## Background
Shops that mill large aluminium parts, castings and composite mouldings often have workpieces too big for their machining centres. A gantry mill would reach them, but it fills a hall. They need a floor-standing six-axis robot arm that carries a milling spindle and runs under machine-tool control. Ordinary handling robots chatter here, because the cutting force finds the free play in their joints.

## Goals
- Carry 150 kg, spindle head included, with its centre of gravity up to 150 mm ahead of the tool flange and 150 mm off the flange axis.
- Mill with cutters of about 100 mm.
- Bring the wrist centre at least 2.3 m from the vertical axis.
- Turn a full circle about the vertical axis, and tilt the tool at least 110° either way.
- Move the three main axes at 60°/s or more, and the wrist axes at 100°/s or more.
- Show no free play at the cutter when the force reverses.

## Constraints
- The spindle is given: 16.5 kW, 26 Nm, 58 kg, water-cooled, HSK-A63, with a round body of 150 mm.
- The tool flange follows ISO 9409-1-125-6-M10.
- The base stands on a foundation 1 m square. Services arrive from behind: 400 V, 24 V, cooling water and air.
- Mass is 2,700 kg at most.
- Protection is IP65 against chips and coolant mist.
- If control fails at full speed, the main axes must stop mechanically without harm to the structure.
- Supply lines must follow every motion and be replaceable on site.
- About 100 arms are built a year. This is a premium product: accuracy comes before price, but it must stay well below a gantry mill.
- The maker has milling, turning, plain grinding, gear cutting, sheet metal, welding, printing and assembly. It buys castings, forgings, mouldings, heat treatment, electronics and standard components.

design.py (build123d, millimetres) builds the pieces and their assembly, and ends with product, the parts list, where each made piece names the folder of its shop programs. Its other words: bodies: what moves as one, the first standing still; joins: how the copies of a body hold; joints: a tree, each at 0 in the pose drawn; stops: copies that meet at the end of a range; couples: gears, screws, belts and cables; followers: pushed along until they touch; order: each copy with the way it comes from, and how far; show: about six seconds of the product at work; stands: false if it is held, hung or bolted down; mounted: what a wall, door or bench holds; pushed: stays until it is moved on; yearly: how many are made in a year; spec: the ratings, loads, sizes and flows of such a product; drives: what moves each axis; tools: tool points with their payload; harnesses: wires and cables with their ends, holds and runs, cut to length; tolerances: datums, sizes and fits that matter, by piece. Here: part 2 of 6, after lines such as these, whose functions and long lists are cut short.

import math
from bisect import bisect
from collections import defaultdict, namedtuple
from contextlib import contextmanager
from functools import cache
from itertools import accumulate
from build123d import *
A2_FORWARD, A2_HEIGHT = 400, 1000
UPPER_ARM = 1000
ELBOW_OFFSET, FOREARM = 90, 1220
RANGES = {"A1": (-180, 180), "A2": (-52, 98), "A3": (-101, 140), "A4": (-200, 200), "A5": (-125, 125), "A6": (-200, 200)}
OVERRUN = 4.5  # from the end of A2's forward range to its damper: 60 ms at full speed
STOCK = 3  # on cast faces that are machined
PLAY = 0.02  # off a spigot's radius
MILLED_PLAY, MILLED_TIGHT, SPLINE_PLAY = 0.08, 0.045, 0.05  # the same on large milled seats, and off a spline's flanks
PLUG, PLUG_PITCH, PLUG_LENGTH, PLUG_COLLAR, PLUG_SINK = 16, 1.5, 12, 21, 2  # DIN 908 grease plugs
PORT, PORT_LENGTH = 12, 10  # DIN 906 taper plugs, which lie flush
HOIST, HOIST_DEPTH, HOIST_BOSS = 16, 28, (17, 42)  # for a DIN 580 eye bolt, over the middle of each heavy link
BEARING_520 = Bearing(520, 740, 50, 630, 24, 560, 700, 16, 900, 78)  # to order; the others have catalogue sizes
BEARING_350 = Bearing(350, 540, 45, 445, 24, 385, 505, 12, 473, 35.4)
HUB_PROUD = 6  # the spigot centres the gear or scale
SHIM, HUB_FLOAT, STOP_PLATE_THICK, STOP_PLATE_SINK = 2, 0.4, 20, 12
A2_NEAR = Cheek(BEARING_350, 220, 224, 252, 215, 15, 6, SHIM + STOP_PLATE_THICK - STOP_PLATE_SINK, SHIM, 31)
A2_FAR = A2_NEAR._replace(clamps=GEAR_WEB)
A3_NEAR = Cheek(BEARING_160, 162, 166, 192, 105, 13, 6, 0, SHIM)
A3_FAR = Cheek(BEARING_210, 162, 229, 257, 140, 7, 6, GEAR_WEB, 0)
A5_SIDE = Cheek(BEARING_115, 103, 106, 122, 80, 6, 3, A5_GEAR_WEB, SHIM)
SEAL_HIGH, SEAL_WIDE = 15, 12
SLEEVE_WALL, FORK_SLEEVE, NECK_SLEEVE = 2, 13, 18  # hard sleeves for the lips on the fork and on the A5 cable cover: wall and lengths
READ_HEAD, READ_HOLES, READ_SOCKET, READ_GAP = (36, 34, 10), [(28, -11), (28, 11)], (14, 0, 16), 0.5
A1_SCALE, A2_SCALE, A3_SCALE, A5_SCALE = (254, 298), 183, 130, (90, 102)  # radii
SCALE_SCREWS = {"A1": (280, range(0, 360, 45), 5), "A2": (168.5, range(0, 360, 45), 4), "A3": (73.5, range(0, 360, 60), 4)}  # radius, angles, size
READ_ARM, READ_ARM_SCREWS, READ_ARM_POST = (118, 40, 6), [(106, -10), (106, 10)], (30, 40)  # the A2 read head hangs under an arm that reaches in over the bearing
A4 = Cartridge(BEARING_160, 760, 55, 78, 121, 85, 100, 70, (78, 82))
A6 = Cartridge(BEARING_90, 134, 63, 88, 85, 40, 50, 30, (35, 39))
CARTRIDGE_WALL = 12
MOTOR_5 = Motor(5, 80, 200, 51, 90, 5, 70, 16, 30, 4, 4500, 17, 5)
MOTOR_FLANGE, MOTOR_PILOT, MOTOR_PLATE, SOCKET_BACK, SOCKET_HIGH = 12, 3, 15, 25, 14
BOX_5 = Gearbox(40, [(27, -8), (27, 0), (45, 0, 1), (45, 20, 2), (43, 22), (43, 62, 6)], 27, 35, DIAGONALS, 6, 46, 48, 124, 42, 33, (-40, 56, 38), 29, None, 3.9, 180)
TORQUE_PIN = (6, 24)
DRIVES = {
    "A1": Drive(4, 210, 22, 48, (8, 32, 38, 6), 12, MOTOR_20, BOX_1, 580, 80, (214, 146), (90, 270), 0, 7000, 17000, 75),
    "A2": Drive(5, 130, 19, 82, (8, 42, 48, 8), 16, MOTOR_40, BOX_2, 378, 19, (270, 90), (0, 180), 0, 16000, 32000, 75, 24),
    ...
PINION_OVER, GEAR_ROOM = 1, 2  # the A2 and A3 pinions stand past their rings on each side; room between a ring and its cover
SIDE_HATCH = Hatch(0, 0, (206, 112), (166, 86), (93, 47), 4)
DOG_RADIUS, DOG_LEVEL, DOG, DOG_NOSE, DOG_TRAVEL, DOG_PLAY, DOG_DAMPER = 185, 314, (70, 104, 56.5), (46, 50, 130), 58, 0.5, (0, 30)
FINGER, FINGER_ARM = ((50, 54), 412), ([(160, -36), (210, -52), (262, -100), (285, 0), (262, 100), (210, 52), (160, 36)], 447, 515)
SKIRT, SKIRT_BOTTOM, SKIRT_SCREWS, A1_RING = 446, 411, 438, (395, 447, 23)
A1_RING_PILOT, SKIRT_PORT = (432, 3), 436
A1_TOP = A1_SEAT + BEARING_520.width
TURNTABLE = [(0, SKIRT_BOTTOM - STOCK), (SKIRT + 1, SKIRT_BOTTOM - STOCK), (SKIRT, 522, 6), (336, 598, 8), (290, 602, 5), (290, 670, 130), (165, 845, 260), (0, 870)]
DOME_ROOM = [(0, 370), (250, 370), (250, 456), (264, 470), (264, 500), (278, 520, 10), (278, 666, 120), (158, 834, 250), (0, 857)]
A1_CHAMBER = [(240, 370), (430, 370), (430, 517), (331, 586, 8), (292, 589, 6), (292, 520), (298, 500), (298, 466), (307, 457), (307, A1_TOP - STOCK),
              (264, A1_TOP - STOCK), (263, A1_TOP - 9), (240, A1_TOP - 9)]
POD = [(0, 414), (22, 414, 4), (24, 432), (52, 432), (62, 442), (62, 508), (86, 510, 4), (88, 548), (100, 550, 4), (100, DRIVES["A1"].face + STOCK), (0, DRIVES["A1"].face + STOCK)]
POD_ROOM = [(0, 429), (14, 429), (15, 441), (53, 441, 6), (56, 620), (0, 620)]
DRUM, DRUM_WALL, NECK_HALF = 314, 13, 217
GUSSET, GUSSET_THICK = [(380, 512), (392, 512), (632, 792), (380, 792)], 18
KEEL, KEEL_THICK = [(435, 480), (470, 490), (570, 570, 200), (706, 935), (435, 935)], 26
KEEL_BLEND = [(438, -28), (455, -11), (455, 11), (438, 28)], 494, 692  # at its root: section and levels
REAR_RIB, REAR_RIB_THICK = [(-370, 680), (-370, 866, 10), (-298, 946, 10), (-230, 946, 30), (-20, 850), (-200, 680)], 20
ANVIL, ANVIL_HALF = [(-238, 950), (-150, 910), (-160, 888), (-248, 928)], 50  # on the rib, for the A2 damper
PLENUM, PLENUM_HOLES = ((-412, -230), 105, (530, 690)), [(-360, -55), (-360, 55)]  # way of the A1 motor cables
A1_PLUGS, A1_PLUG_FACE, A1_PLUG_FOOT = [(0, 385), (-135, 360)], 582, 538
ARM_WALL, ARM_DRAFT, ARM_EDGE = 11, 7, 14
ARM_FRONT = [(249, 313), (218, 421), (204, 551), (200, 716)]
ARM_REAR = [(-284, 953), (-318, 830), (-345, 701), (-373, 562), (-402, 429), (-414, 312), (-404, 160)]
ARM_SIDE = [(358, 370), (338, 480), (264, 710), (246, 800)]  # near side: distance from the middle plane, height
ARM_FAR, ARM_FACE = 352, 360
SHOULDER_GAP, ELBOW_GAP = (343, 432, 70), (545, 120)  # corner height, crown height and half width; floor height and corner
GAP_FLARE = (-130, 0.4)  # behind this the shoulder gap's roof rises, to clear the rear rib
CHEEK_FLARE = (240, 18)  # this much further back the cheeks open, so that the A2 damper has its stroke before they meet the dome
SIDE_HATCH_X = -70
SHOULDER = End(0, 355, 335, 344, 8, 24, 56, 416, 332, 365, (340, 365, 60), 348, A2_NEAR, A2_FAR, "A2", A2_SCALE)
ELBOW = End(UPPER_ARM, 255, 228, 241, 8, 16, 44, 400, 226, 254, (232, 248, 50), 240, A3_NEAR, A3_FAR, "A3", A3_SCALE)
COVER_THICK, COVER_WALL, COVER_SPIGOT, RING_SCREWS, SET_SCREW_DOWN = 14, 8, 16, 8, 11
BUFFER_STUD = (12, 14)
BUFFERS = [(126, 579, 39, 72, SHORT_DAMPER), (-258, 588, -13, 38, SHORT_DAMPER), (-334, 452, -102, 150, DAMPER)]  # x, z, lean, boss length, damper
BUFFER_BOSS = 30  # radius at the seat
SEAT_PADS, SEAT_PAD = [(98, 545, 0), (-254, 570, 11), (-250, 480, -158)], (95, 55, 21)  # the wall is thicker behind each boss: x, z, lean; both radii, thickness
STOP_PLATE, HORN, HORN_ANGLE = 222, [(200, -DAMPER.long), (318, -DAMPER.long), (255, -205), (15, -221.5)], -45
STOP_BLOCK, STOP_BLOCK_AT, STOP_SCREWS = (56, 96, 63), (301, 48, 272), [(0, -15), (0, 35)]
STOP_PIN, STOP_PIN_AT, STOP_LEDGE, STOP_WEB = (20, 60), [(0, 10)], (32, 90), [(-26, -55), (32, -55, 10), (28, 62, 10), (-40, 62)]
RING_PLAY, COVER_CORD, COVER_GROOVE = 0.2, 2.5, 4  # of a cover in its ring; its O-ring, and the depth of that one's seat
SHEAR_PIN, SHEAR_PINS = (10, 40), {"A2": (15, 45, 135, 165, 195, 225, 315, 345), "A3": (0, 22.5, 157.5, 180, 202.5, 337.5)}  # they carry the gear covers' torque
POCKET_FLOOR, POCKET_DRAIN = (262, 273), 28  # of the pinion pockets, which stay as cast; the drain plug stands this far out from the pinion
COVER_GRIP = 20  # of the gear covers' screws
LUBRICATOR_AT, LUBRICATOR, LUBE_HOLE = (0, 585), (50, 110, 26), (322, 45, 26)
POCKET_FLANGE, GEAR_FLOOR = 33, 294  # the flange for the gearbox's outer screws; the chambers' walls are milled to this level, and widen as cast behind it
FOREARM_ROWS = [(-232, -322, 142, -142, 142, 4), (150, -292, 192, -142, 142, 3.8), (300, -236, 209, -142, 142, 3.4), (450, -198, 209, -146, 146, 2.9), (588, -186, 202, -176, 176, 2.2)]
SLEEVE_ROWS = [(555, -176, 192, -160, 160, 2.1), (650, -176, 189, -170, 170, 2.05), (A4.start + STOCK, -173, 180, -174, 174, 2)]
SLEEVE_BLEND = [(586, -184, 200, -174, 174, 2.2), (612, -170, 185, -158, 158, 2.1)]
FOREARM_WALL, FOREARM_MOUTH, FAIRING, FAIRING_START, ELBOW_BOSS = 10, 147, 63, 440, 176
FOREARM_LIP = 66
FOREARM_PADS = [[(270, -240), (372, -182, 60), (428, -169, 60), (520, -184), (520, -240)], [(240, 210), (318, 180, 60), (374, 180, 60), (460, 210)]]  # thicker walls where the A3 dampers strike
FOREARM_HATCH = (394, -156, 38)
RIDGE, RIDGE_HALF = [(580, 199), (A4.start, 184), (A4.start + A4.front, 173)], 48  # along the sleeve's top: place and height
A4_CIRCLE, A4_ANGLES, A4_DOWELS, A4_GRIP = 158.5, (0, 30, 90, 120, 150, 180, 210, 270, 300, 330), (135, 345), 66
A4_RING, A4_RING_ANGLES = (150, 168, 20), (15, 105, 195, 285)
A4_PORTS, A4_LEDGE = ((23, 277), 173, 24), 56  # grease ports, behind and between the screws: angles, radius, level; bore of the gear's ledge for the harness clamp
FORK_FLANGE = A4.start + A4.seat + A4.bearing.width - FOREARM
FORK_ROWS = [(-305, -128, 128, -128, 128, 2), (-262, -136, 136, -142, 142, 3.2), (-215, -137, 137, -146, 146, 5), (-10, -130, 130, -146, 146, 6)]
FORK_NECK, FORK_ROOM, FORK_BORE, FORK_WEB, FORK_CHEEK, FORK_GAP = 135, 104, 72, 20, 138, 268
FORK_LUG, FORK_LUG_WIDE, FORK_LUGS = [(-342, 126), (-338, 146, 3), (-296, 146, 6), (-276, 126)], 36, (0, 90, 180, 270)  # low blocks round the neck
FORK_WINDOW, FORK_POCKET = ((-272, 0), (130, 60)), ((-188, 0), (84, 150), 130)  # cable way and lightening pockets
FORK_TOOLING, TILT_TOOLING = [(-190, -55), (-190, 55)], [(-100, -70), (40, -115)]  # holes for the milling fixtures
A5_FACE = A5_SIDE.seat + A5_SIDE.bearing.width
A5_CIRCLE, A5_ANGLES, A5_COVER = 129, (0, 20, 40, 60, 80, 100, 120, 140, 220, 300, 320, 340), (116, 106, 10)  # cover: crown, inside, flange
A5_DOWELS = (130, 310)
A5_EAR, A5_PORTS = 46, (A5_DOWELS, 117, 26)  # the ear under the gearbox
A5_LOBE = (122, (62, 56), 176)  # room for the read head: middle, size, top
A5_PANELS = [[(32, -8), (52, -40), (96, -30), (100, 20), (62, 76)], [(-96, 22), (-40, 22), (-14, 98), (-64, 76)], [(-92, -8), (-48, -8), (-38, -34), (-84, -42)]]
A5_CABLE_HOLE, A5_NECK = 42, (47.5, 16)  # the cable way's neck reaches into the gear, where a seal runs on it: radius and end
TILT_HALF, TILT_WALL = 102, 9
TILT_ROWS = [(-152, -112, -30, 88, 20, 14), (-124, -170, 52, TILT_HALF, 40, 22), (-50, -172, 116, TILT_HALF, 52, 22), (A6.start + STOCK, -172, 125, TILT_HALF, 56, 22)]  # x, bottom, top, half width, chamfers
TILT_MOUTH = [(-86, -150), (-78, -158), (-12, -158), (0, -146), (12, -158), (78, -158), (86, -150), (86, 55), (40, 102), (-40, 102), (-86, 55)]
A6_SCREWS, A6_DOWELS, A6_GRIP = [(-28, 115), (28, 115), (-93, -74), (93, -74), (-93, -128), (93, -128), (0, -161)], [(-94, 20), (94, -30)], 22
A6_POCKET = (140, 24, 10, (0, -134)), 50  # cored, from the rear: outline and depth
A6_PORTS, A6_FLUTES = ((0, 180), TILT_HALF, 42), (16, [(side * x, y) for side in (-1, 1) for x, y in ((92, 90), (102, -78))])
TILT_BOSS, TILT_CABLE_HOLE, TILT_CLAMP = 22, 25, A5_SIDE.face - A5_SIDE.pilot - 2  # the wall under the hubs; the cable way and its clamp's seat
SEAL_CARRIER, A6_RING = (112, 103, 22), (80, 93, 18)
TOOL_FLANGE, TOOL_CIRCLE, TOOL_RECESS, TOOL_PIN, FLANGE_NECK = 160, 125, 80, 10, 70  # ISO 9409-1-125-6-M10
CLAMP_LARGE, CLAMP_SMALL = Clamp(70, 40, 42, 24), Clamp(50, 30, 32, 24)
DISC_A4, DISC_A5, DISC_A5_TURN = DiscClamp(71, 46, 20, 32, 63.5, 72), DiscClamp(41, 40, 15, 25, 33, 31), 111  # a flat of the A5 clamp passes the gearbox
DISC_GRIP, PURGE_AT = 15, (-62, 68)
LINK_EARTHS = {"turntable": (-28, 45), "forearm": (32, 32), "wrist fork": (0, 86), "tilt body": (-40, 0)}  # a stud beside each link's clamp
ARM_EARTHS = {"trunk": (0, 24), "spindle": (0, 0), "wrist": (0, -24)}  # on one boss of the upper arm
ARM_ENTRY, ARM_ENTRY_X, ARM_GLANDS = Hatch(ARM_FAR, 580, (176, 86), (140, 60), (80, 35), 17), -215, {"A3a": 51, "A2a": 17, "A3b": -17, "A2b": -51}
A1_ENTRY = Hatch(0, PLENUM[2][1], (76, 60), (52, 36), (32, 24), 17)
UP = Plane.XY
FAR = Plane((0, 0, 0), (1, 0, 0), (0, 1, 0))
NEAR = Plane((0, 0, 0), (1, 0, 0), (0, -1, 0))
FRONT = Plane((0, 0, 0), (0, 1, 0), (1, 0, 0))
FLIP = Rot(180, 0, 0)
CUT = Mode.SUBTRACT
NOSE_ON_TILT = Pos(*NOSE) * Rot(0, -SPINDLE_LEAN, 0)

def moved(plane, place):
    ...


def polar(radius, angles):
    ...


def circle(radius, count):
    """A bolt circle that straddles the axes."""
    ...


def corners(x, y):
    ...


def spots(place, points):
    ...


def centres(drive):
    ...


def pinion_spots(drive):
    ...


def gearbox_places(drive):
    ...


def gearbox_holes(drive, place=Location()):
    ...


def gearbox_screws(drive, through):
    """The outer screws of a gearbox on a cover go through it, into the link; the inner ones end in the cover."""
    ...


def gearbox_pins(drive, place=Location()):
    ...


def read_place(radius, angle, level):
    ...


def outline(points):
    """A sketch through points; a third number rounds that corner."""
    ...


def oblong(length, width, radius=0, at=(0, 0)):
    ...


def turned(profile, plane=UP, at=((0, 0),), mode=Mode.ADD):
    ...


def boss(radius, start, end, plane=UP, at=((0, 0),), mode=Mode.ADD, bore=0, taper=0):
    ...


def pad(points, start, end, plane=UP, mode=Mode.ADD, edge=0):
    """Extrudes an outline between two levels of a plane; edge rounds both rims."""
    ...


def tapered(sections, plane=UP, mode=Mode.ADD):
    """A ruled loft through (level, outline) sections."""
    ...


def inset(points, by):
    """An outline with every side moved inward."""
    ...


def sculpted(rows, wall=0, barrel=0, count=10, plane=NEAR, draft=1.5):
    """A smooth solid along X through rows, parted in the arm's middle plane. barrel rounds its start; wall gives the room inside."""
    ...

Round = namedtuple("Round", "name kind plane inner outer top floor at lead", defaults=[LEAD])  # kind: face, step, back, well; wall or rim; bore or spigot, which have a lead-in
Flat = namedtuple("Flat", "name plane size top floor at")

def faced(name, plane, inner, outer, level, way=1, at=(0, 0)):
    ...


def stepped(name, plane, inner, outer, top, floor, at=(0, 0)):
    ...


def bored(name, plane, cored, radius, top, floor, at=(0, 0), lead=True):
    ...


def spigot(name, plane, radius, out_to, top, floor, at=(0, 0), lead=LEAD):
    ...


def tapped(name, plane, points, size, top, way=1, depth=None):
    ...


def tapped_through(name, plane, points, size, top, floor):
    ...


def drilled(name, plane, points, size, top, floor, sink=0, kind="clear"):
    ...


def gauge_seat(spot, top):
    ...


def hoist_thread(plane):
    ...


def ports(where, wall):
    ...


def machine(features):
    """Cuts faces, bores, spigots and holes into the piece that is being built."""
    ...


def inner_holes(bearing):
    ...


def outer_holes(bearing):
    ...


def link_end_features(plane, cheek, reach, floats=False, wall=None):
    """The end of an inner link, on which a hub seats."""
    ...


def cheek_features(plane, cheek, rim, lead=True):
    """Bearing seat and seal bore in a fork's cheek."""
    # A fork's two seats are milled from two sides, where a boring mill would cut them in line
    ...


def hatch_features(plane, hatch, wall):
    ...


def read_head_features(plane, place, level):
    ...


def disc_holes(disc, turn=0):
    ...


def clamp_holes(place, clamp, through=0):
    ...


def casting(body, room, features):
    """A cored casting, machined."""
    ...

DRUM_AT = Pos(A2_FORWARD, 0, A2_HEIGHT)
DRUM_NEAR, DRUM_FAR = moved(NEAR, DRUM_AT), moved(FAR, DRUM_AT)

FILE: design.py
DRUM_WEB = 184  # inner face of the drum's end flanges
DRUM_CLAMP = DRUM_NEAR.location * Rot(0, 0, 50) * Pos(-125, 0, -DRUM_WEB)
DRUM_HOIST = Plane(DRUM_AT * Rot(0, -30, 0) * Pos(0, 0, DRUM + 2))
A1_ENTRIES = [Plane(Pos(*spot, A1_ENTRY.height)) for spot in PLENUM_HOLES]
A1_PORT = [0], SKIRT + 1, SKIRT_PORT


def neck(wall, bottom):
    """The turntable's rim, carried up to the drum between two flat sides."""
    with BuildPart(mode=Mode.PRIVATE) as part:
        boss(SKIRT - 2 - wall, bottom, A2_HEIGHT)
        pad([(40 + wall, bottom), (SKIRT, bottom), (SKIRT, A2_HEIGHT - 40), (100 + wall, A2_HEIGHT - 40), (40 + wall, 800)], wall - NECK_HALF + 2, NECK_HALF - 2 - wall, NEAR, Mode.INTERSECT)
    return part.part


@cache
def turntable_body():
    (x0, x1), half, (z0, z1) = PLENUM
    end = A2_NEAR.face + STOCK
    with BuildPart() as part:
        turned(TURNTABLE)
        add(neck(0, 500))
        turned([(0, -end), (220, -end), (226, -NECK_HALF), (DRUM - 2, -NECK_HALF, 8), (DRUM + 2, 0), (DRUM - 2, NECK_HALF, 8), (226, NECK_HALF), (220, end), (0, end)], DRUM_NEAR)
        for side in (-1, 1):
            pad(GUSSET, side * (NECK_HALF - 2 - GUSSET_THICK), side * (NECK_HALF - 2), NEAR)
        pad(KEEL, -KEEL_THICK / 2, KEEL_THICK / 2, NEAR, edge=8)
        pad(*KEEL_BLEND)
        pad(REAR_RIB, -REAR_RIB_THICK / 2, REAR_RIB_THICK / 2, NEAR, edge=6)
        pad(ANVIL, -ANVIL_HALF, ANVIL_HALF, NEAR, edge=4)
        pad(oblong(x1 - x0, 2 * half, 20, ((x0 + x1) / 2, 0)), z0, z1, edge=8)
        turned(POD, at=pinion_spots(DRIVES["A1"]))
        boss(20, A1_PLUG_FOOT - 3, A1_PLUG_FACE + STOCK, at=A1_PLUGS, taper=3)
    return part.part


@cache
def turntable_room():
    (x0, x1), half, (_, z1) = PLENUM
    pods, bore, inside = pinion_spots(DRIVES["A1"]), BEARING_350.bore / 2 - 6, NECK_HALF - DRUM_WALL
    with BuildPart() as chamber:
        turned(A1_CHAMBER)
        turned([(0, 510), (85, 510), (87, 548), (99, 551), (99, 600), (0, 600)], at=pods, mode=CUT)
        boss(16, A1_PLUG_FOOT, 600, at=A1_PLUGS, mode=CUT)
        turned(POD_ROOM, at=pods)
    with BuildPart() as part:
        add(neck(DRUM_WALL + 2, 530))
        turned([(270, 500), (450, 500), (450, 522), (336, 601), (270, 601)], mode=CUT)  # the gear chamber's roof
        turned(DOME_ROOM)
        for plane in (DRUM_NEAR, DRUM_FAR):
            boss(212, DRUM_WEB, inside, plane, mode=CUT, taper=-20)  # the hubs' flanges
        half_drum = [(bore, 270), (bore, DRUM_WEB), (211, DRUM_WEB), (231, inside), (DRUM - DRUM_WALL, inside, 12)]
        turned([(0, 270), *half_drum, *((p[0], -p[1], *p[2:]) for p in half_drum[::-1]), (0, -270)], DRUM_NEAR)
        pad(oblong(x1 - x0 + 20, 2 * half - 24, 10, ((x0 + x1) / 2 + 22, 0)), 603, z1 - 10)
        for plane in A1_ENTRIES:
            pad(oblong(*A1_ENTRY.window, 8), -12, 5, plane)
        pad(oblong(100, 110, 10, (-32, 0)), -18, 0, Plane(DRUM_CLAMP), CUT)
        boss(HOIST_BOSS[0], -HOIST_BOSS[1], 0, DRUM_HOIST, mode=CUT)
        pad(*FINGER_ARM, mode=CUT)
        pad(oblong(*FINGER[0], 4, (DOG_RADIUS, 0)), FINGER[1], FINGER_ARM[1], mode=CUT)
        add(chamber.part)
    return part.part


def turntable_features():
    b, d = BEARING_520, DRIVES["A1"]
    return [stepped("skirt face", UP, 424, 452, SKIRT_BOTTOM - STOCK, SKIRT_BOTTOM),
            bored("ring pilot", UP, 426, A1_RING_PILOT[0], SKIRT_BOTTOM, SKIRT_BOTTOM + A1_RING_PILOT[1] + 1),
            stepped("pilot end", UP, 244, 268, A1_TOP - 9, A1_TOP - 6),
            spigot("bearing pilot and seat", UP, b.bore / 2 - MILLED_PLAY, 312, A1_TOP - 6, A1_TOP),
            tapped("bearing screws", UP, inner_holes(b), b.screw, A1_TOP, -1),
            tapped("ring screws", UP, circle(SKIRT_SCREWS, 12), 6, SKIRT_BOTTOM, -1),
            *(f for at in pinion_spots(d) for f in (stepped("room for the gearbox", UP, 99, 119, d.face + 21, d.face + STOCK, at), faced("gearbox seat", UP, 52, 119, d.face, at=at),
                                                      bored("gearbox pilot", UP, 54, d.box.pilot, d.face, d.face - 20, at))),
            tapped("gearbox screws", UP, gearbox_holes(d), d.box.screw, d.face, depth=21),
            *(stepped("plug seat", UP, 0, 21, A1_PLUG_FACE + STOCK, A1_PLUG_FACE, at) for at in A1_PLUGS),
            drilled("grease ports", UP, A1_PLUGS, PLUG, A1_PLUG_FACE, A1_PLUG_FOOT, kind="plug"),
            drilled("drain ports", UP, pinion_spots(d), PLUG, POD[0][1], POD_ROOM[0][1], kind="plug"),
            *(tapped_through("cable entry screws", plane, corners(*A1_ENTRY.screws), 5, 0, -10) for plane in A1_ENTRIES),
            *ports(A1_PORT, 17), gauge_seat((0, 470), SKIRT + 1), hoist_thread(DRUM_HOIST),
            *link_end_features(DRUM_NEAR, A2_NEAR, 230, floats=True), *link_end_features(DRUM_FAR, A2_FAR, 230),
            clamp_holes(DRUM_CLAMP, CLAMP_LARGE, 18), tapped_through("earth stud", Plane(DRUM_CLAMP), [LINK_EARTHS["turntable"]], 6, -18, 0)]


def make_turntable():
    return casting(turntable_body(), turntable_room(), turntable_features())


# ================================================================ upper arm
SIDE_SLOPE = Vector(0, ARM_SIDE[1][0] - ARM_SIDE[2][0], ARM_SIDE[2][1] - ARM_SIDE[1][1]).normalized()
ARM_HATCH = Plane((SIDE_HATCH_X, -(ARM_SIDE[1][0] + ARM_SIDE[2][0]) / 2, (ARM_SIDE[1][1] + ARM_SIDE[2][1]) / 2), SIDE_SLOPE, (0, -SIDE_SLOPE.Z, SIDE_SLOPE.Y)).offset(2)
LOW_CLAMP, MOTOR_CLAMP = (NEAR.location * Rot(0, 0, angle) * Pos(286, 0, 295) * Rot(0, 20, 0) for angle in (103, 124))
ARM_EARTH = Plane(NEAR.location * Rot(0, 0, 86) * Pos(303, 0, 290))
ARM_ENTRY_PLANE = moved(FAR, Pos(ARM_ENTRY_X, ARM_ENTRY.face, ARM_ENTRY.height))
LUBE_SEAT = moved(FAR, Pos(LUBRICATOR_AT[0], ARM_FAR, LUBRICATOR_AT[1]))
NOZZLE_SEAT = Plane(Pos(0, LUBE_HOLE[0], centres(DRIVES["A2"]) + SHOULDER.pocket) * Rot(LUBE_HOLE[1], 0, 0) * Pos(0, 0, LUBE_HOLE[2]))
HIGH_CLAMP = NEAR.location * Pos(SIDE_HATCH_X, 640, 192) * Rot(0, 0, 90)
BUFFER_SEATS, PAD_PLANES = ([Plane(Pos(x, 0, z) * Rot(0, lean, 0)) for x, z, lean, *_ in places] for places in (BUFFERS, SEAT_PADS))

STOP_SEAT = NEAR.location * Rot(0, 0, HORN_ANGLE + RANGES["A2"][1] + OVERRUN) * Pos(*STOP_BLOCK_AT)
STOP_DAMPER = (0, A2_NEAR.seat + A2_NEAR.bearing.width + SHIM + STOP_PLATE_THICK / 2 - STOP_BLOCK_AT[2])  # on the block's end, in line with the horn
ARM_HOIST, ARM_GAUGE = Plane(Pos(-20, 0, ELBOW_GAP[0])), (80, 600)
ARM_DRAINS = [(0, centres(DRIVES["A2"]) + POCKET_DRAIN), (0, -UPPER_ARM - centres(DRIVES["A3"]) - POCKET_DRAIN)]
RIM_HIGH = 16  # the bearings sit this deep in their seats


def end_planes(end):
    return moved(NEAR, Pos(0, 0, end.z)), moved(FAR, Pos(0, 0, end.z))


def end_read_place(end):
    face = end.near.seat + end.near.bearing.width
    return read_place(end.scale, 180, face + end.near.proud - HUB_PROUD)


A2_READ_ARM = end_read_place(SHOULDER) * Pos(0, 0, READ_HEAD[2])
A2_READ_POST = Plane(NEAR.location * A2_READ_ARM * Pos(READ_ARM_SCREWS[0][0], 0))


def ear(end):
    """Radius of the flange under a gearbox."""
    return DRIVES[end.drive].box.profile[2][0]


def cover_screws(end):
    """The gear cover's bolt circle, less the holes that the gearboxes would hide."""
    drive = DRIVES[end.drive]
    return [p for p in circle(end.circle, end.count) if all(math.dist(p, q) > ear(end) + 14 for q in pinion_spots(drive))]


def shear_pins(end):
    return polar(end.circle, SHEAR_PINS[end.drive])


def arm_outline(grow):
    """Two round ends, a waisted front and a bowed back."""
    def tangent(angle):
        return polar(1, [angle + 90])[0]

    low = polar(SHOULDER.radius + grow, (198, 270, 33))
    high = [(x, z + UPPER_ARM) for x, z in polar(ELBOW.radius + grow, (-16, 90, 160))]
    with BuildSketch(mode=Mode.PRIVATE) as sketch:
        with BuildLine():
            ThreePointArc(*low)
            Spline(low[2], *((x + grow, z) for x, z in ARM_FRONT), high[0], tangents=(tangent(33), tangent(-16)))
            ThreePointArc(*high)
            Spline(high[2], *((x - grow, z) for x, z in ARM_REAR), low[0], tangents=(tangent(160), tangent(198)))
        make_face()
    return sketch.sketch


def arm_block(wall):
    """The arm before its two gaps are cut: drafted from the middle plane, its near side swept in toward the elbow."""
    side = [(wall - y, z) for y, z in ARM_SIDE]
    slope, reach = (SIDE_SLOPE.Y, SIDE_SLOPE.Z), ARM_FACE + 10
    with BuildPart(mode=Mode.PRIVATE) as part:
        loft([NEAR.offset(y) * arm_outline(grow - wall) for y, grow in ((-reach, 0), (0, ARM_DRAFT), (reach, 0))], ruled=True)
        with BuildSketch(FRONT):
            with BuildLine():
                Spline(*side[:2], tangents=((0, 1), slope))
                Line(*side[1:3])
                Spline(*side[2:], tangents=(slope, (0, 1)))
                Polyline(side[3], (side[3][0], 1400), (ARM_FAR - wall, 1400), (ARM_FAR - wall, -500), (side[0][0], -500), side[0])
            make_face()
        extrude(amount=500, both=True, mode=Mode.INTERSECT)
        if not wall:
            fillet([e for e in part.edges() if e.bounding_box().max.Y < -200 and e.bounding_box().size.Z > 1], ARM_EDGE)
    return part.part


def cut_arm_gaps(wall):
    corner, crown, flat = SHOULDER_GAP
    half, (start, rise) = A2_NEAR.wall + wall, GAP_FLARE

    def arch(lift, flare=0):
        side = half + flare
        return [(-side, -500), (side, -500), (side, corner + wall + lift, 40), (flat, crown + wall + lift, 120), (-flat, crown + wall + lift, 120), (-side, corner + wall + lift, 40)]

    back, flare = CHEEK_FLARE
    tapered([(start - 300, arch(300 * rise, flare)), (start - back, arch(back * rise)), (start, arch(0)), (450, arch(0))], FRONT, CUT)
    half, floor = A3_NEAR.wall + wall, ELBOW_GAP[0] - wall

    def trough(lift):
        return [(-half, floor + lift, ELBOW_GAP[1] + wall), (half, floor + lift, ELBOW_GAP[1] + wall), (half, 1400), (-half, 1400)]

    tapered([(start - 300, trough(60)), (start, trough(0)), (450, trough(0))], FRONT, CUT)


@cache
def upper_arm_body():
    with BuildPart() as part:
        add(arm_block(0))
        cut_arm_gaps(0)
        for end in (SHOULDER, ELBOW):
            near, far = end_planes(end)
            boss(min(end.radius, end.ring[1]) - 1, end.seat - 28, end.seat + STOCK, near, taper=0.6)
            boss(end.radius - 1, ARM_FAR - 5, ARM_FACE + STOCK, far, taper=0.4)
            turned([(0, POCKET_FLOOR[0]), (end.pocket + 13.5, POCKET_FLOOR[0], 12), (end.pocket + 11, ARM_FACE + STOCK), (0, ARM_FACE + STOCK)], far, pinion_spots(DRIVES[end.drive]))
            turned([(0, ARM_FACE - POCKET_FLANGE), (ear(end) - 13, ARM_FACE - POCKET_FLANGE), (ear(end) + 0.5, ARM_FACE - 11), (ear(end), ARM_FACE + STOCK), (0, ARM_FACE + STOCK)],
                   far, pinion_spots(DRIVES[end.drive]))
        tapered([(-8, oblong(*(s + 14 for s in SIDE_HATCH.size), 14)), (STOCK, oblong(*SIDE_HATCH.size, 8))], ARM_HATCH)
        for seat, (*_, length, _) in zip(BUFFER_SEATS, BUFFERS):
            boss(BUFFER_BOSS, 0, -length, seat, taper=-length / 20)
    return part.part


@cache
def upper_arm_room():
    with BuildPart() as part:
        add(arm_block(ARM_WALL))
        cut_arm_gaps(ARM_WALL)
        boss(13, -LUBE_HOLE[2], 0, NOZZLE_SEAT, mode=CUT)
        for end in (SHOULDER, ELBOW):
            near, far = end_planes(end)
            pinions = pinion_spots(DRIVES[end.drive])
            # near cheek: cover flange and opening, bearing boss, read head pad
            boss(end.ring[1] + 2, end.seat - 24, end.seat, near, mode=CUT)
            boss(end.opening, end.seat - 30, end.seat + 45, near)
            boss(end.near.bearing.outside / 2 + 12, end.near.wall, end.near.seat + RIM_HIGH, near, mode=CUT)
            if end is SHOULDER:
                pad(oblong(*READ_ARM_POST, 4), -105, STOCK, A2_READ_POST, CUT)
            else:
                pad(oblong(24, 40, 4, (30, 0)), -70, STOCK, Plane(near.location * end_read_place(end)), CUT)
            boss(end.near.hub + SEAL_HIGH - STOCK, end.near.wall - 10, end.seat, near)
            boss(end.near.bearing.outside / 2 - STOCK, end.near.seat + STOCK, end.seat, near)
            # far cheek: the closed gear chamber
            seat, rim, seal = end.far.bearing.outside / 2, end.far.seat + RIM_HIGH, end.far.hub + SEAL_HIGH
            boss(end.chamber + 9, end.far.wall, ARM_FACE, far, mode=CUT)
            boss(end.circle + 11, ARM_FACE - 30, ARM_FACE, far, mode=CUT)
            boss(end.pocket + 10, POCKET_FLOOR[0] + 2, ARM_FACE, far, pinions, CUT)
            boss(ear(end), ARM_FACE - POCKET_FLANGE, ARM_FACE, far, pinions, CUT)
            if end.far.wall > end.near.wall:
                boss(seal + 14, end.near.wall, end.far.wall, far, mode=CUT)
                boss(seal + 3, end.near.wall - 10, end.far.wall, far)
            turned([(0, end.far.wall - 10), (seal - STOCK, end.far.wall - 10), (seal - STOCK, end.far.seat + STOCK), (seat - STOCK, end.far.seat + STOCK),
                    (seat - STOCK, rim), (seat + 12, rim), (seat + 14, end.far.wall + ARM_WALL + 2, 5), (end.chamber, end.far.wall + ARM_WALL + 2, 5),
                    (end.chamber - STOCK, ARM_FACE), (end.chamber - STOCK, ARM_FACE + 45), (0, ARM_FACE + 45)], far)
            boss(end.pocket + 1, POCKET_FLOOR[1], ARM_FACE + 45, far, pinions)
        for clamp in (LOW_CLAMP, MOTOR_CLAMP):
            pad([(-14, 0), (16, 0), (40, -55), (12, -64)], -44, 44, Plane(clamp * NEAR.location), CUT)
        pad(oblong(32, 84, 6), -30, 0, Plane(HIGH_CLAMP), CUT)
        pad(oblong(38, 76, 6, (-9, -2)), -60, 0, ARM_EARTH, CUT)
        pad(oblong(*ARM_ENTRY.window, 12), -ARM_WALL - 2, 5, ARM_ENTRY_PLANE)
        pad(oblong(*STOP_LEDGE, 9), -45, STOCK, Plane(STOP_SEAT), CUT)
        pad(STOP_WEB, -45, -STOCK, Plane(STOP_SEAT), CUT)
        boss(HOIST_BOSS[0], -HOIST_BOSS[1], 0, ARM_HOIST, mode=CUT)
        for plane in PAD_PLANES:
            boss(SEAT_PAD[0], 0, -SEAT_PAD[2], plane, mode=CUT, taper=SEAT_PAD[0] - SEAT_PAD[1])
        boss(10, -ARM_FAR, 20 - ARM_FAR, NEAR, [ARM_GAUGE], CUT)
        pad(oblong(*SIDE_HATCH.window, 12), -20, 20, ARM_HATCH)
    return part.part


def end_read_features(end):
    if end is ELBOW:
        return read_head_features(end_planes(end)[0], end_read_place(end), end_read_place(end).position.Z)
    return [stepped("read head arm's seat", A2_READ_POST, 0, 27, STOCK, 0), tapped("read head arm's screws", A2_READ_POST, [(0, y) for _, y in READ_ARM_SCREWS], 6, 0)]


def upper_arm_features():
    features = []
    for end in (SHOULDER, ELBOW):
        near, far = end_planes(end)
        seat = end.near.bearing.outside / 2
        features += [faced("gear cover face", far, end.chamber - 6, end.radius + 2, ARM_FACE),
                     *(faced("pinion pocket face", far, end.pocket - 6, ear(end) + 3, ARM_FACE, at=at) for at in pinion_spots(DRIVES[end.drive])),
                     bored("gear cover pilot", far, end.chamber - STOCK, end.chamber, ARM_FACE, ARM_FACE - 7),
                     bored("gear chamber wall", far, end.chamber - 5, end.chamber - 0.5, ARM_FACE - 7, GEAR_FLOOR, lead=False),
                     *cheek_features(far, end.far, end.far.seat + RIM_HIGH),
                     tapped("gear cover screws", far, cover_screws(end), end.screw, ARM_FACE),
                     tapped("gearbox screws", far, gearbox_screws(DRIVES[end.drive], through=True), DRIVES[end.drive].box.screw, ARM_FACE, depth=21),
                     drilled("shear pins", far, shear_pins(end), SHEAR_PIN[0], ARM_FACE, ARM_FACE - SHEAR_PIN[1] / 2 - 1, kind="ream"),
                     stepped("ring seat", near, end.opening - 4, end.ring[1] + 3, end.seat + STOCK, end.seat),
                     *end_read_features(end),
                     stepped("way for the bearing", near, seat - 4, seat + 1.5, end.near.seat + end.near.bearing.width, end.near.seat + RIM_HIGH),
                     *cheek_features(near, end.near, end.near.seat + RIM_HIGH, lead=False),
                     tapped("ring screws", near, circle(end.ring_circle, RING_SCREWS), 5, end.seat)]
    return [*features, *hatch_features(ARM_HATCH, SIDE_HATCH, 14), *(clamp_holes(clamp, CLAMP_SMALL) for clamp in (LOW_CLAMP, MOTOR_CLAMP, HIGH_CLAMP)),
            *(tapped("buffer stud", seat, [(0, 0)], BUFFER_STUD[0], 0, depth=BUFFER_STUD[1] + 3) for seat in BUFFER_SEATS),
            Flat("stop block seat", Plane(STOP_SEAT), [size + 3 for size in STOP_LEDGE], STOCK, 0, (0, 0)), tapped("stop block screws", Plane(STOP_SEAT), STOP_SCREWS, 16, 0, depth=30),
            drilled("stop block pin", Plane(STOP_SEAT), STOP_PIN_AT, STOP_PIN[0], 0, -STOP_PIN[1] / 2 - 1, kind="ream"),
            hoist_thread(ARM_HOIST), gauge_seat(ARM_GAUGE, ARM_FAR),
            drilled("drain ports", FAR, ARM_DRAINS, PLUG, *POCKET_FLOOR, kind="plug"),
            tapped_through("cable entry screws", ARM_ENTRY_PLANE, corners(*ARM_ENTRY.screws), 5, 0, -ARM_WALL), tapped("earth studs", ARM_EARTH, list(ARM_EARTHS.values()), 6, 0),
            drilled("lubricator", LUBE_SEAT, [(0, 0)], PLUG, 0, -ARM_WALL, kind="plug"), drilled("grease nozzle", NOZZLE_SEAT, [(0, 0)], PORT, -LUBE_HOLE[2] - PORT / 2 - 1, 0, kind="plug")]


def make_upper_arm():
    return casting(upper_arm_body(), upper_arm_room(), upper_arm_features())


def stop_block_holes():
    _, long, high = STOP_BLOCK
    return [drilled("stop block screws", UP, STOP_SCREWS, 16, high, 0), drilled("stop block pin", UP, STOP_PIN_AT, STOP_PIN[0], high, 0, kind="ream"),
            tapped("damper stud", NEAR, [STOP_DAMPER], BUFFER_STUD[0], long / 2, depth=BUFFER_STUD[1] + 2)]


def make_a2_stop_block():
    with BuildPart() as part:
        pad(oblong(*STOP_BLOCK[:2]), 0, STOP_BLOCK[2])
        machine(stop_block_holes())
    return part.part


def scale_holes(axis):
    return polar(*SCALE_SCREWS[axis][:2])


def stop_plate_features():
    b = A2_NEAR.bearing
    return [bored("hub pilot", UP, b.bore / 2 - STOCK, b.bore / 2 + MILLED_PLAY, STOP_PLATE_THICK, -0.5),
            drilled("hub screws", UP, inner_holes(b), b.screw, STOP_PLATE_THICK, 0, STOP_PLATE_SINK)]


def make_a2_stop_plate():
    with BuildPart() as part:
        boss(STOP_PLATE, 0, STOP_PLATE_THICK, bore=A2_NEAR.bearing.bore / 2 - STOCK)
        pad(HORN, 0, STOP_PLATE_THICK)
        machine(stop_plate_features())
    return part.part


# ================================================================ forearm
HUB_NEAR, HUB_FAR = moved(NEAR, Pos(0, 0, -ELBOW_OFFSET)), moved(FAR, Pos(0, 0, -ELBOW_OFFSET))
FORE_HATCH = moved(NEAR, Pos(*FOREARM_HATCH))
FORE_CLAMP = NEAR.location * Pos(337, 38, -30)
A4_DRIVES = spots(FLIP, pinion_spots(DRIVES["A4"]))
FORE_HOIST = Plane(Pos(FOREARM_ROWS[2][0], 0, FOREARM_ROWS[2][2] + 1))


def ridge(high):
    return [(-RIDGE_HALF - 8, high - 30), (RIDGE_HALF + 8, high - 30), (RIDGE_HALF, high - 2), (0, high), (-RIDGE_HALF, high - 2)]


@cache
def forearm_body():
    with BuildPart() as part:
        add(sculpted(FOREARM_ROWS, barrel=-FOREARM_ROWS[0][0], count=26))
        add(sculpted(SLEEVE_ROWS, count=5))
        add(sculpted(SLEEVE_BLEND, count=3))
        tapered([(x + STOCK, ridge(high)) for x, high in RIDGE[:2]], FRONT)
        for plane in (HUB_NEAR, HUB_FAR):
            boss(ELBOW_BOSS, 90, A3_NEAR.face + STOCK, plane, taper=22)
        turned([(0, FAIRING_START - 30), (FAIRING - 4, FAIRING_START, 30), (FAIRING, FAIRING_START + 40), (FAIRING, A4.start + STOCK), (0, A4.start + STOCK)], FRONT, A4_DRIVES)
        tapered([(-40, oblong(*(s + 12 for s in SIDE_HATCH.size), 14)), (STOCK, oblong(*SIDE_HATCH.size, 8))], FORE_HATCH)
    return part.part


@cache
def forearm_room():
    rows = [*FOREARM_ROWS[:-1], (570, -176, 192, -161, 161, 2.1), *SLEEVE_ROWS[1:-1], (A4.start - 28, -173, 181, -172, 172, 2)]
    with BuildPart() as part:
        add(sculpted(rows, FOREARM_WALL, -FOREARM_ROWS[0][0], 28))
        for points in FOREARM_PADS:
            pad(points, -ELBOW_BOSS, ELBOW_BOSS, NEAR, CUT)
        boss(FOREARM_MOUTH, A4.start - 60, A4.start + 50, FRONT)
        turned([(0, FAIRING_START), (FAIRING - 9, FAIRING_START + 18, 12), (FAIRING - 9, A4.start + 50), (0, A4.start + 50)], FRONT, A4_DRIVES)
        for plane, cheek in ((HUB_NEAR, A3_NEAR), (HUB_FAR, A3_FAR)):
            boss(ELBOW_BOSS - FOREARM_WALL - 2, 90, cheek.face - 14, plane, taper=17)
            boss(cheek.hub - 2, cheek.face - 38, cheek.face, plane, mode=CUT, taper=-6)
            boss(cheek.bearing.bore / 2 - 6, cheek.face - 26 if cheek is A3_NEAR else 60, cheek.face + 50, plane)
        boss(FOREARM_LIP, 60, A3_NEAR.face, HUB_NEAR)
        pad(oblong(*SIDE_HATCH.window, 12), -60, 40, FORE_HATCH)
        pad([(-13, -42, 6), (13, -42, 6), (13, 21, 4), (44, 21, 6), (44, 42, 6), (-13, 42, 6)], -16, 0, Plane(FORE_CLAMP), CUT)
        pad(oblong(26, 20, 4), -115, -10, Plane(FORE_CLAMP), CUT)
        boss(HOIST_BOSS[0], -HOIST_BOSS[1], 0, FORE_HOIST, mode=CUT)
    return part.part


def forearm_features():
    return [*link_end_features(HUB_NEAR, A3_NEAR, 162, floats=True), *link_end_features(HUB_FAR, A3_FAR, 162),
            hoist_thread(FORE_HOIST), gauge_seat((A4.start - 14, 20), 173),
            *hatch_features(FORE_HATCH, SIDE_HATCH, 0),
            faced("wrist face", FRONT, 130, 204, A4.start),
            tapped("housing screws", FRONT, polar(A4_CIRCLE, A4_ANGLES), 8, A4.start),
            drilled("dowel holes", FRONT, polar(A4_CIRCLE, A4_DOWELS), 6, A4.start, A4.start - 12, kind="ream"),
            tapped_through("clamp screws and earth stud", Plane(FORE_CLAMP), [*clamp_holes(FORE_CLAMP, CLAMP_SMALL).points, LINK_EARTHS["forearm"]], 6, 0, -16)]


def make_forearm():
    return casting(forearm_body(), forearm_room(), forearm_features())


# ================================================================ A4 and A6 gear housings
def cartridge_read_place(c):
    return FLIP * read_place(c.scale[1], 210 if c is A4 else 270, 0)


def cartridge_room(c, drive):
    with BuildPart() as part:
        seat = c.bearing.outside / 2 - STOCK
        turned([(0, -30), (c.seal - STOCK, -30), (c.seal - STOCK, CARTRIDGE_WALL + STOCK), (c.chamber - STOCK, CARTRIDGE_WALL + STOCK),
                (c.chamber - STOCK, c.seat + STOCK), (seat, c.seat + STOCK), (seat, c.front + 30), (0, c.front + 30)])
        if c is A6:
            boss(drive.box.pilot - STOCK, -30, drive.drop + drive.width + 5, at=spots(FLIP, pinion_spots(drive)))
            pad(oblong(*A6_POCKET[0]), -30, A6_POCKET[1])
    return part.part


def cartridge_features(c, drive, reach):
    b = c.bearing
    return [faced("rear face", UP, c.seal - 10, reach, 0, -1),
            bored("seal bore", UP, c.seal - STOCK, c.seal, 0, CARTRIDGE_WALL + STOCK + 1),
            *(bored("gearbox pilot", UP, 0, drive.box.pilot, 0, drive.drop + drive.width + 9, at) for at in spots(FLIP, pinion_spots(drive))),
            tapped("gearbox screws", UP, gearbox_holes(drive, FLIP), drive.box.screw, 0, -1, 18 if c is A4 else None),
            drilled("torque pins", UP, gearbox_pins(drive, FLIP), TORQUE_PIN[0], 0, TORQUE_PIN[1] / 2 + 1, kind="ream"),
            tapped("read head screws", UP, spots(cartridge_read_place(c), READ_HOLES), 4, 0, -1, 13),
            faced("front face", UP, b.outside / 2 - 20, b.outside / 2 + 30, c.front),
            bored("bearing seat", UP, c.chamber - STOCK, b.outside / 2, c.front, c.seat),
            bored("gear chamber wall", UP, c.chamber - STOCK, c.chamber, c.seat, CARTRIDGE_WALL + STOCK, lead=False),
            stepped("gear chamber floor", UP, c.seal - STOCK, c.chamber, CARTRIDGE_WALL + STOCK, CARTRIDGE_WALL),
            tapped("bearing screws", UP, outer_holes(b), b.screw, c.seat, depth=2 * b.screw - 1)]


@cache
def a4_housing_body():
    with BuildPart() as part:
        boss(175, -STOCK, A4.front + STOCK, taper=6)
        boss(FAIRING, -STOCK, A4.front - 6, at=A4_DRIVES, taper=28)
        slope = Vector(0, RIDGE[2][1] - RIDGE[1][1], RIDGE[2][0] - RIDGE[1][0])
        extrude(UP.offset(-STOCK) * outline(ridge(RIDGE[1][1])), slope.length, dir=slope)
    return part.part


def a4_housing_features():
    return [*cartridge_features(A4, DRIVES["A4"], 200), *ports(A4_PORTS, A4_PORTS[1] - A4.chamber + 1),
            drilled("housing screws", UP, polar(A4_CIRCLE, A4_ANGLES), 8, A4.front, 0, A4.front - A4_GRIP),
            drilled("dowel holes", UP, polar(A4_CIRCLE, A4_DOWELS), 6, 0, 10, kind="ream"),
            tapped("ring screws", UP, polar(A4_CIRCLE, A4_RING_ANGLES), 5, A4.front)]


def make_a4_gear_housing():
    return casting(a4_housing_body(), cartridge_room(A4, DRIVES["A4"]), a4_housing_features())


def facets(bottom, top, half, upper, lower):
    """Section of the tilt body: eight facets, with a ridge of draft above and below."""
    side = [(half - lower, bottom + 2), (half, bottom + lower), (half, top - upper), (half - upper, top - 2)]
    return [(0, bottom), *side, (0, top), *((-y, z) for y, z in side[::-1])]


@cache
def a6_housing_body():
    _, bottom, top, half, upper, lower = TILT_ROWS[-1]
    with BuildPart() as part:
        tapered([(-STOCK, facets(bottom, top, half, upper, lower)), (A6_GRIP + 2, facets(bottom, top, half, upper, lower)), (A6.front - 2, facets(bottom + 44, top, half, upper, lower))])
        boss(A6_FLUTES[0], A6_GRIP + 2, A6.front, at=A6_FLUTES[1], mode=CUT)
        turned([(0, A6.seat - 12), (half - 3, A6.seat - 12), (SEAL_CARRIER[0], A6.seat - 1), (SEAL_CARRIER[0], A6.front + STOCK), (0, A6.front + STOCK)])
    return part.part


def a6_housing_features():
    return [*cartridge_features(A6, DRIVES["A6"], 196), *ports(A6_PORTS, A6_PORTS[1] - A6.chamber + 1),
            drilled("housing screws", UP, A6_SCREWS, 6, A6.front, 0, A6.front - A6_GRIP),
            drilled("dowel holes", UP, A6_DOWELS, 6, 0, 10, kind="ream"), tapped("purge nozzle", UP, [PURGE_AT], 5, 0, -1)]


def make_a6_gear_housing():
    return casting(a6_housing_body(), cartridge_room(A6, DRIVES["A6"]), a6_housing_features())


# ================================================================ wrist fork and tilt body
A5_READ = read_place(A5_SCALE[1], 180, A5_FACE)


def motor_place(drive):
    """The motor's flange, on its gearbox."""
    box = drive.box
    flange = Plane((box.offset, box.reach, box.height), (0, 0, 1), (0, 1, 0)).location if box.reach else Pos(box.offset, 0, box.height)
    return flange * Rot(0, 0, drive.spin)


def socket_place(motor):
    return Pos(motor.side / 2 + SOCKET_HIGH, 0, motor.length - SOCKET_BACK) * Rot(0, 90, 0)


A5_PLUG = spots(gearbox_places(DRIVES["A5"])[0] * motor_place(DRIVES["A5"]) * socket_place(MOTOR_5), [(0, 0)])

@cache
def fork_body():
    x, pilot, side = FORK_FLANGE, A4.bearing.bore / 2 + STOCK, A5_FACE + STOCK
    with BuildPart() as part:
        turned([(0, x - 9), (pilot, x - 9), (pilot, x - STOCK), (FORK_NECK + STOCK, x - STOCK), (FORK_NECK + STOCK, x + 58, 8), (FORK_NECK - 12, x + 76), (0, x + 76)], FRONT)
        add(sculpted(FORK_ROWS, count=12))
        for angle in FORK_LUGS:
            pad(FORK_LUG, -FORK_LUG_WIDE / 2, FORK_LUG_WIDE / 2, moved(NEAR, Rot(angle, 0, 0)), edge=2)
        turned([(0, -side), (FORK_CHEEK, -side), (FORK_CHEEK + 3, 0), (FORK_CHEEK, side), (0, side)], NEAR)
        for plane in (NEAR, FAR):
            middle, (length, width), _ = A5_LOBE
            tapered([(130, oblong(length + 4, width + 4, 10, (-middle, 0))), (side, oblong(length, width, 8, (-middle, 0)))], plane)
            boss(A5_EAR + 1, A5_SIDE.wall, side, plane, pinion_spots(DRIVES["A5"]), taper=1)
        pad(oblong(2 * FORK_GAP, 2 * A5_SIDE.wall, 10), -200, 200, mode=CUT)
        pad(oblong(*FORK_POCKET[1], 20, FORK_POCKET[0]), -FORK_POCKET[2], FORK_POCKET[2], NEAR, CUT)
    return part.part


@cache
def fork_room():
    with BuildPart() as part:
        boss(FORK_BORE, FORK_FLANGE - 50, -FORK_GAP, FRONT)
        boss(FORK_ROOM, FORK_FLANGE + FORK_WEB + STOCK, 12 - FORK_GAP, FRONT)
        pad(oblong(*FORK_WINDOW[1], 26, FORK_WINDOW[0]), 60, 170, FAR)
        for plane in (NEAR, FAR):
            boss(17, 40, 170, plane, A5_PLUG)
            boss(A5_SIDE.hub + SEAL_HIGH - STOCK, A5_SIDE.wall - 5, 170, plane)
            boss(A5_SIDE.bearing.outside / 2 - STOCK, A5_SIDE.seat + STOCK, 170, plane)
    return part.part


def fork_features():
    x, b = FORK_FLANGE, A4.bearing
    features = [faced("pilot end", FRONT, 50, 100, x - 6, -1),
                spigot("bearing pilot and seat", FRONT, b.bore / 2 - PLAY, FORK_NECK + 6, x - 6, x),
                stepped("relief for the outer ring", FRONT, 106, FORK_NECK + 6, x, x + 1),
                spigot("sleeve seat", FRONT, FORK_NECK - SLEEVE_WALL + MILLED_TIGHT, FORK_NECK + 4, x + 1, x + 1 + FORK_SLEEVE),
                Round("screw seat, back-faced", "back", FRONT, FORK_BORE, FORK_ROOM - 2, x + FORK_WEB + STOCK + 1, x + FORK_WEB, (0, 0)),
                drilled("flange screws", FRONT, inner_holes(b), b.screw, x, x + FORK_WEB), tapped("earth stud", FRONT, [LINK_EARTHS["wrist fork"]], 6, x + FORK_WEB, depth=11)]
    for plane in (NEAR, FAR):
        features += [faced("cover face", plane, 105, 170, A5_FACE), *cheek_features(plane, A5_SIDE, A5_FACE),
                     tapped("cover screws", plane, polar(A5_CIRCLE, A5_ANGLES), 6, A5_FACE),
                     tapped("gearbox screws", plane, gearbox_screws(DRIVES["A5"], through=True), BOX_5.screw, A5_FACE, depth=20),
                     drilled("dowel holes", plane, polar(A5_CIRCLE, A5_DOWELS), 6, A5_FACE, A5_FACE - 14, kind="ream"),
                     drilled("tooling holes", plane, FORK_TOOLING, 6, FORK_ROWS[-1][4], FORK_POCKET[2])]
    return [*features, gauge_seat((-240, 44), FORK_ROWS[-1][4]), tapped("read head screws", FAR, spots(A5_READ, READ_HOLES), 4, A5_FACE)]


def make_wrist_fork():
    return casting(fork_body(), fork_room(), fork_features())


@cache
def tilt_body():
    with BuildPart() as part:
        tapered([(x, facets(*row)) for x, *row in TILT_ROWS], FRONT)
        for plane in (NEAR, FAR):
            boss(88, 60, A5_SIDE.face + STOCK, plane, taper=4)
    return part.part


@cache
def tilt_room():
    levels = [TILT_ROWS[0][0] + TILT_WALL, TILT_ROWS[1][0] + 6, TILT_ROWS[2][0] + 3, A6.start - 22]
    with BuildPart() as part:
        tapered([(x, inset(facets(*row[1:]), TILT_WALL)) for x, row in zip(levels, TILT_ROWS)], FRONT)
        pad(TILT_MOUTH, A6.start - 30, A6.start + 50, FRONT)
        for plane, hole in ((NEAR, 50), (FAR, TILT_CABLE_HOLE)):
            boss(80, A5_SIDE.face - TILT_BOSS, A5_SIDE.face + STOCK, plane, mode=CUT)
            boss(hole, 50, A5_SIDE.face + 40, plane)
        boss(50, TILT_CLAMP + STOCK, A5_SIDE.face + 40, FAR)
    return part.part


def tilt_features():
    return [*link_end_features(NEAR, A5_SIDE, 96, floats=True, wall=TILT_BOSS), *link_end_features(FAR, A5_SIDE, 96, wall=TILT_BOSS),
            stepped("clamp seat", FAR, TILT_CABLE_HOLE - 4, 52, TILT_CLAMP + STOCK, TILT_CLAMP), tapped("clamp screws", FAR, disc_holes(DISC_A5, DISC_A5_TURN), 5, TILT_CLAMP, depth=11),
            gauge_seat((A6.start - 11, -100), TILT_HALF), tapped("earth stud", FAR, [LINK_EARTHS["tilt body"]], 6, A5_SIDE.face - TILT_BOSS, -1, 11),
            *(drilled("tooling holes", NEAR, TILT_TOOLING, 6, side * TILT_HALF, side * (TILT_HALF - TILT_WALL)) for side in (-1, 1)),
            faced("housing face", FRONT, 80, 196, A6.start),
            tapped("housing screws", FRONT, A6_SCREWS, 6, A6.start),
            drilled("dowel holes", FRONT, A6_DOWELS, 6, A6.start, A6.start - 12, kind="ream")]


def make_tilt_body():
    return casting(tilt_body(), tilt_room(), tilt_features())


# ================================================================ covers
@cache
def gear_cover_body(end):
    """Levels from the arm's face. A hollow crown stiffens the plate between the two gearbox seats."""
    drive = DRIVES[end.drive]
    seat, crown, lobe, pinions = drive.face - ARM_FACE + STOCK, end.crown - ARM_FACE, ear(end), pinion_spots(drive)
    with BuildPart() as part:
        turned([(0, -8), (end.chamber + 2, -8), (end.chamber + STOCK, -STOCK), (end.radius, -STOCK), (end.radius - 1.5, crown, 3), (0, crown)])
        boss(lobe + 3, seat, crown + 1, at=pinions, mode=CUT, taper=-2)
        boss(lobe + 1, -STOCK, seat, at=pinions, taper=1)
    return part.part


@cache
def gear_cover_room(end):
    drive = DRIVES[end.drive]
    crown, lobe, pinions = end.crown - ARM_FACE, ear(end), pinion_spots(drive)
    with BuildPart() as part:
        turned([(0, -9), (end.chamber - 12, -9), (end.chamber - 15, crown - 8, 6), (0, crown - 8)])
        boss(lobe + 12, -STOCK, crown, at=pinions, mode=CUT, taper=-4)
        boss(16, crown - 22, crown, at=grease_ports(end), mode=CUT, taper=-2)
        boss(drive.box.pilot - STOCK, -9, crown, at=pinions)
    return part.part


def grease_ports(end):
    return polar(end.chamber - 42, (0, 180)) if end is SHOULDER else polar(50, (0, 180))


def gear_cover_features(end):
    drive = DRIVES[end.drive]
    seat, crown, lobe, box = drive.face - ARM_FACE, end.crown - ARM_FACE, ear(end), drive.box
    features = [*(stepped("plug seat", UP, 0, 15, crown + STOCK, crown - PLUG_SINK, at) for at in grease_ports(end)),
                faced("spigot end", UP, end.chamber - 15, end.chamber + 5, -5, -1), spigot("spigot and joint face", UP, end.chamber - MILLED_PLAY, end.radius + 3, -5, 0)]
    for at in pinion_spots(drive):
        features += [stepped("joint face", UP, box.pilot - 6, lobe + 4, -5, 0, at), stepped("gearbox seat", UP, box.pilot - 6, lobe + 2, seat + STOCK, seat, at),
                     bored("gearbox pilot", UP, box.pilot - 4, box.pilot, seat, -1, at)]
    if end is SHOULDER:  # the A2 gear's rim runs inside the spigot
        *_, rim, out = side_gear_radii(end)
        features.append(stepped("room for the ring gear", UP, rim - 2 * GEAR_ROOM, out + GEAR_ROOM, -5, 0))
    return [*features, drilled("cover screws", UP, cover_screws(end), end.screw, crown, 0, crown - COVER_GRIP),
            drilled("shear pins", UP, shear_pins(end), SHEAR_PIN[0], crown, 0, kind="ream"),
            tapped_through("gearbox screws", UP, gearbox_screws(drive, through=False), box.screw, seat, 0),
            drilled("gearbox screws", UP, gearbox_screws(drive, through=True), box.screw, seat, 0),
            drilled("grease ports", UP, grease_ports(end), PLUG, crown - PLUG_SINK, crown - 22, kind="plug")]


def make_a2_gear_cover():
    return casting(gear_cover_body(SHOULDER), gear_cover_room(SHOULDER), gear_cover_features(SHOULDER))


def make_a3_gear_cover():
    return casting(gear_cover_body(ELBOW), gear_cover_room(ELBOW), gear_cover_features(ELBOW))


def round_cover_body(end):
    """Levels from the blue ring's outer face."""
    inner, outer, _ = end.ring
    low = -COVER_SPIGOT - STOCK
    with BuildPart() as part:
        turned([(0, COVER_THICK), (outer + 0.5, COVER_THICK, 9), (outer + 1, -STOCK), (inner + STOCK, -STOCK), (inner + 2, low), (0, low)])
    return part.part


def round_cover_room(end):
    inner, low, roof = end.ring[0], -COVER_SPIGOT - STOCK, COVER_THICK - COVER_WALL
    with BuildPart() as part:
        turned([(0, low), (inner - 8, low), (inner - 10, roof, 5), (0, roof)])
    return part.part


def cover_spigot(end):
    return 2 * (end.ring[0] - RING_PLAY)


def round_cover_features(end):
    inner, outer, _ = end.ring
    return [faced("spigot end", UP, inner - 13, inner + 7, -COVER_SPIGOT, -1), spigot("spigot and seat", UP, inner - RING_PLAY, outer + 4, -COVER_SPIGOT, 0)]


def make_shoulder_cover():
    return casting(round_cover_body(SHOULDER), round_cover_room(SHOULDER), round_cover_features(SHOULDER))


def make_elbow_cover():
    return casting(round_cover_body(ELBOW), round_cover_room(ELBOW), round_cover_features(ELBOW))


@cache
def wrist_cover_body(cable):
    """Levels from the fork's face."""
    drive, (crown, _, flange), (middle, (length, width), lobe) = DRIVES["A5"], A5_COVER, A5_LOBE
    top, lobe = drive.face - A5_FACE, lobe - A5_FACE
    with BuildPart() as part:
        turned([(0, -STOCK), (FORK_CHEEK, -STOCK), (FORK_CHEEK - 0.5, flange + 2, 2), (crown + 2, flange + 2, 2), (crown, top - 1, 6), (0, top - 1)])
        boss(A5_EAR, -STOCK, top + STOCK, at=pinion_spots(drive), taper=1.5)
        tapered([(-STOCK, oblong(length, width, 8, (-middle, 0))), (lobe, oblong(length - 2, width - 2, 8, (-middle, 0)))])
        if cable:
            boss(A5_CABLE_HOLE - STOCK - 1.5, A5_NECK[1] - STOCK - 1, top, mode=CUT, taper=-1.5)
        else:
            for panel in A5_PANELS:
                tapered([(top - 4, inset(panel, 3)), (top, panel)], mode=CUT)
    return part.part


@cache
def wrist_cover_room(cable):
    inside, roof, (middle, (length, width), lobe) = A5_COVER[1], DRIVES["A5"].face - A5_FACE - 10, A5_LOBE
    with BuildPart() as part:
        turned([(0, -4), (inside + 1, -4), (inside - 0.5, roof, 2), (0, roof)])
        tapered([(-4, oblong(length - 8, width - 14, 4, (4 - middle, 0))), (lobe - A5_FACE - 7, oblong(length - 10, width - 16, 4, (4 - middle, 0)))])
        if cable:
            boss(A5_NECK[0] + STOCK, A5_NECK[1] - STOCK, roof, mode=CUT, taper=-1)
    return part.part


def wrist_cover_features(cable):
    drive, flange = DRIVES["A5"], A5_COVER[2]
    top, at = drive.face - A5_FACE, pinion_spots(drive)[0]
    features = [faced("joint face", UP, 95, 172, 0, -1), drilled("dowel holes", UP, polar(A5_CIRCLE, A5_DOWELS), 6, 0, 7, kind="ream"),
                faced("gearbox seat", UP, 0, 50, top, at=at), bored("gearbox pilot", UP, 0, drive.box.pilot, top, -0.5, at),
                tapped("gearbox screws", UP, gearbox_screws(drive, through=False), drive.box.screw, top),
                drilled("gearbox screws", UP, gearbox_screws(drive, through=True), drive.box.screw, top, 0),
                drilled("torque pin", UP, gearbox_pins(drive), TORQUE_PIN[0], top, top - TORQUE_PIN[1] / 2 - 1, kind="ream"), *ports(A5_PORTS, 12),
                drilled("cover screws", UP, polar(A5_CIRCLE, A5_ANGLES), 6, flange + 2, 0, 2)]
    if cable:
        neck, end = A5_NECK
        features += [faced("neck end", UP, neck - 14, neck + 6, end, -1), spigot("sleeve seat", UP, neck - SLEEVE_WALL + MILLED_TIGHT, neck + 5, end, end + NECK_SLEEVE),
                     bored("cable way", UP, A5_CABLE_HOLE - 5, A5_CABLE_HOLE, top - 1, end - 1),
                     drilled("read head lead", FRONT, [(0, READ_HEAD[2] / 2)], 6, -A5_LOBE[0] - A5_LOBE[1][0] / 2, -A5_LOBE[0] - 20)]
    return features


def make_a5_gear_cover():
    return casting(wrist_cover_body(False), wrist_cover_room(False), wrist_cover_features(False))


def make_a5_cable_cover():
    return casting(wrist_cover_body(True), wrist_cover_room(True), wrist_cover_features(True))


# ================================================================ spindle head
NECK_PLANE = moved(FRONT, NOSE_ON_TILT.inverse())  # square to A6, with levels from the wrist centre
NECK_SIDE = moved(NEAR, NOSE_ON_TILT.inverse())
TOOL_HOLES, TOOL_PIN_AT = polar(TOOL_CIRCLE / 2, range(0, 360, 60)), polar(TOOL_CIRCLE / 2, [90])
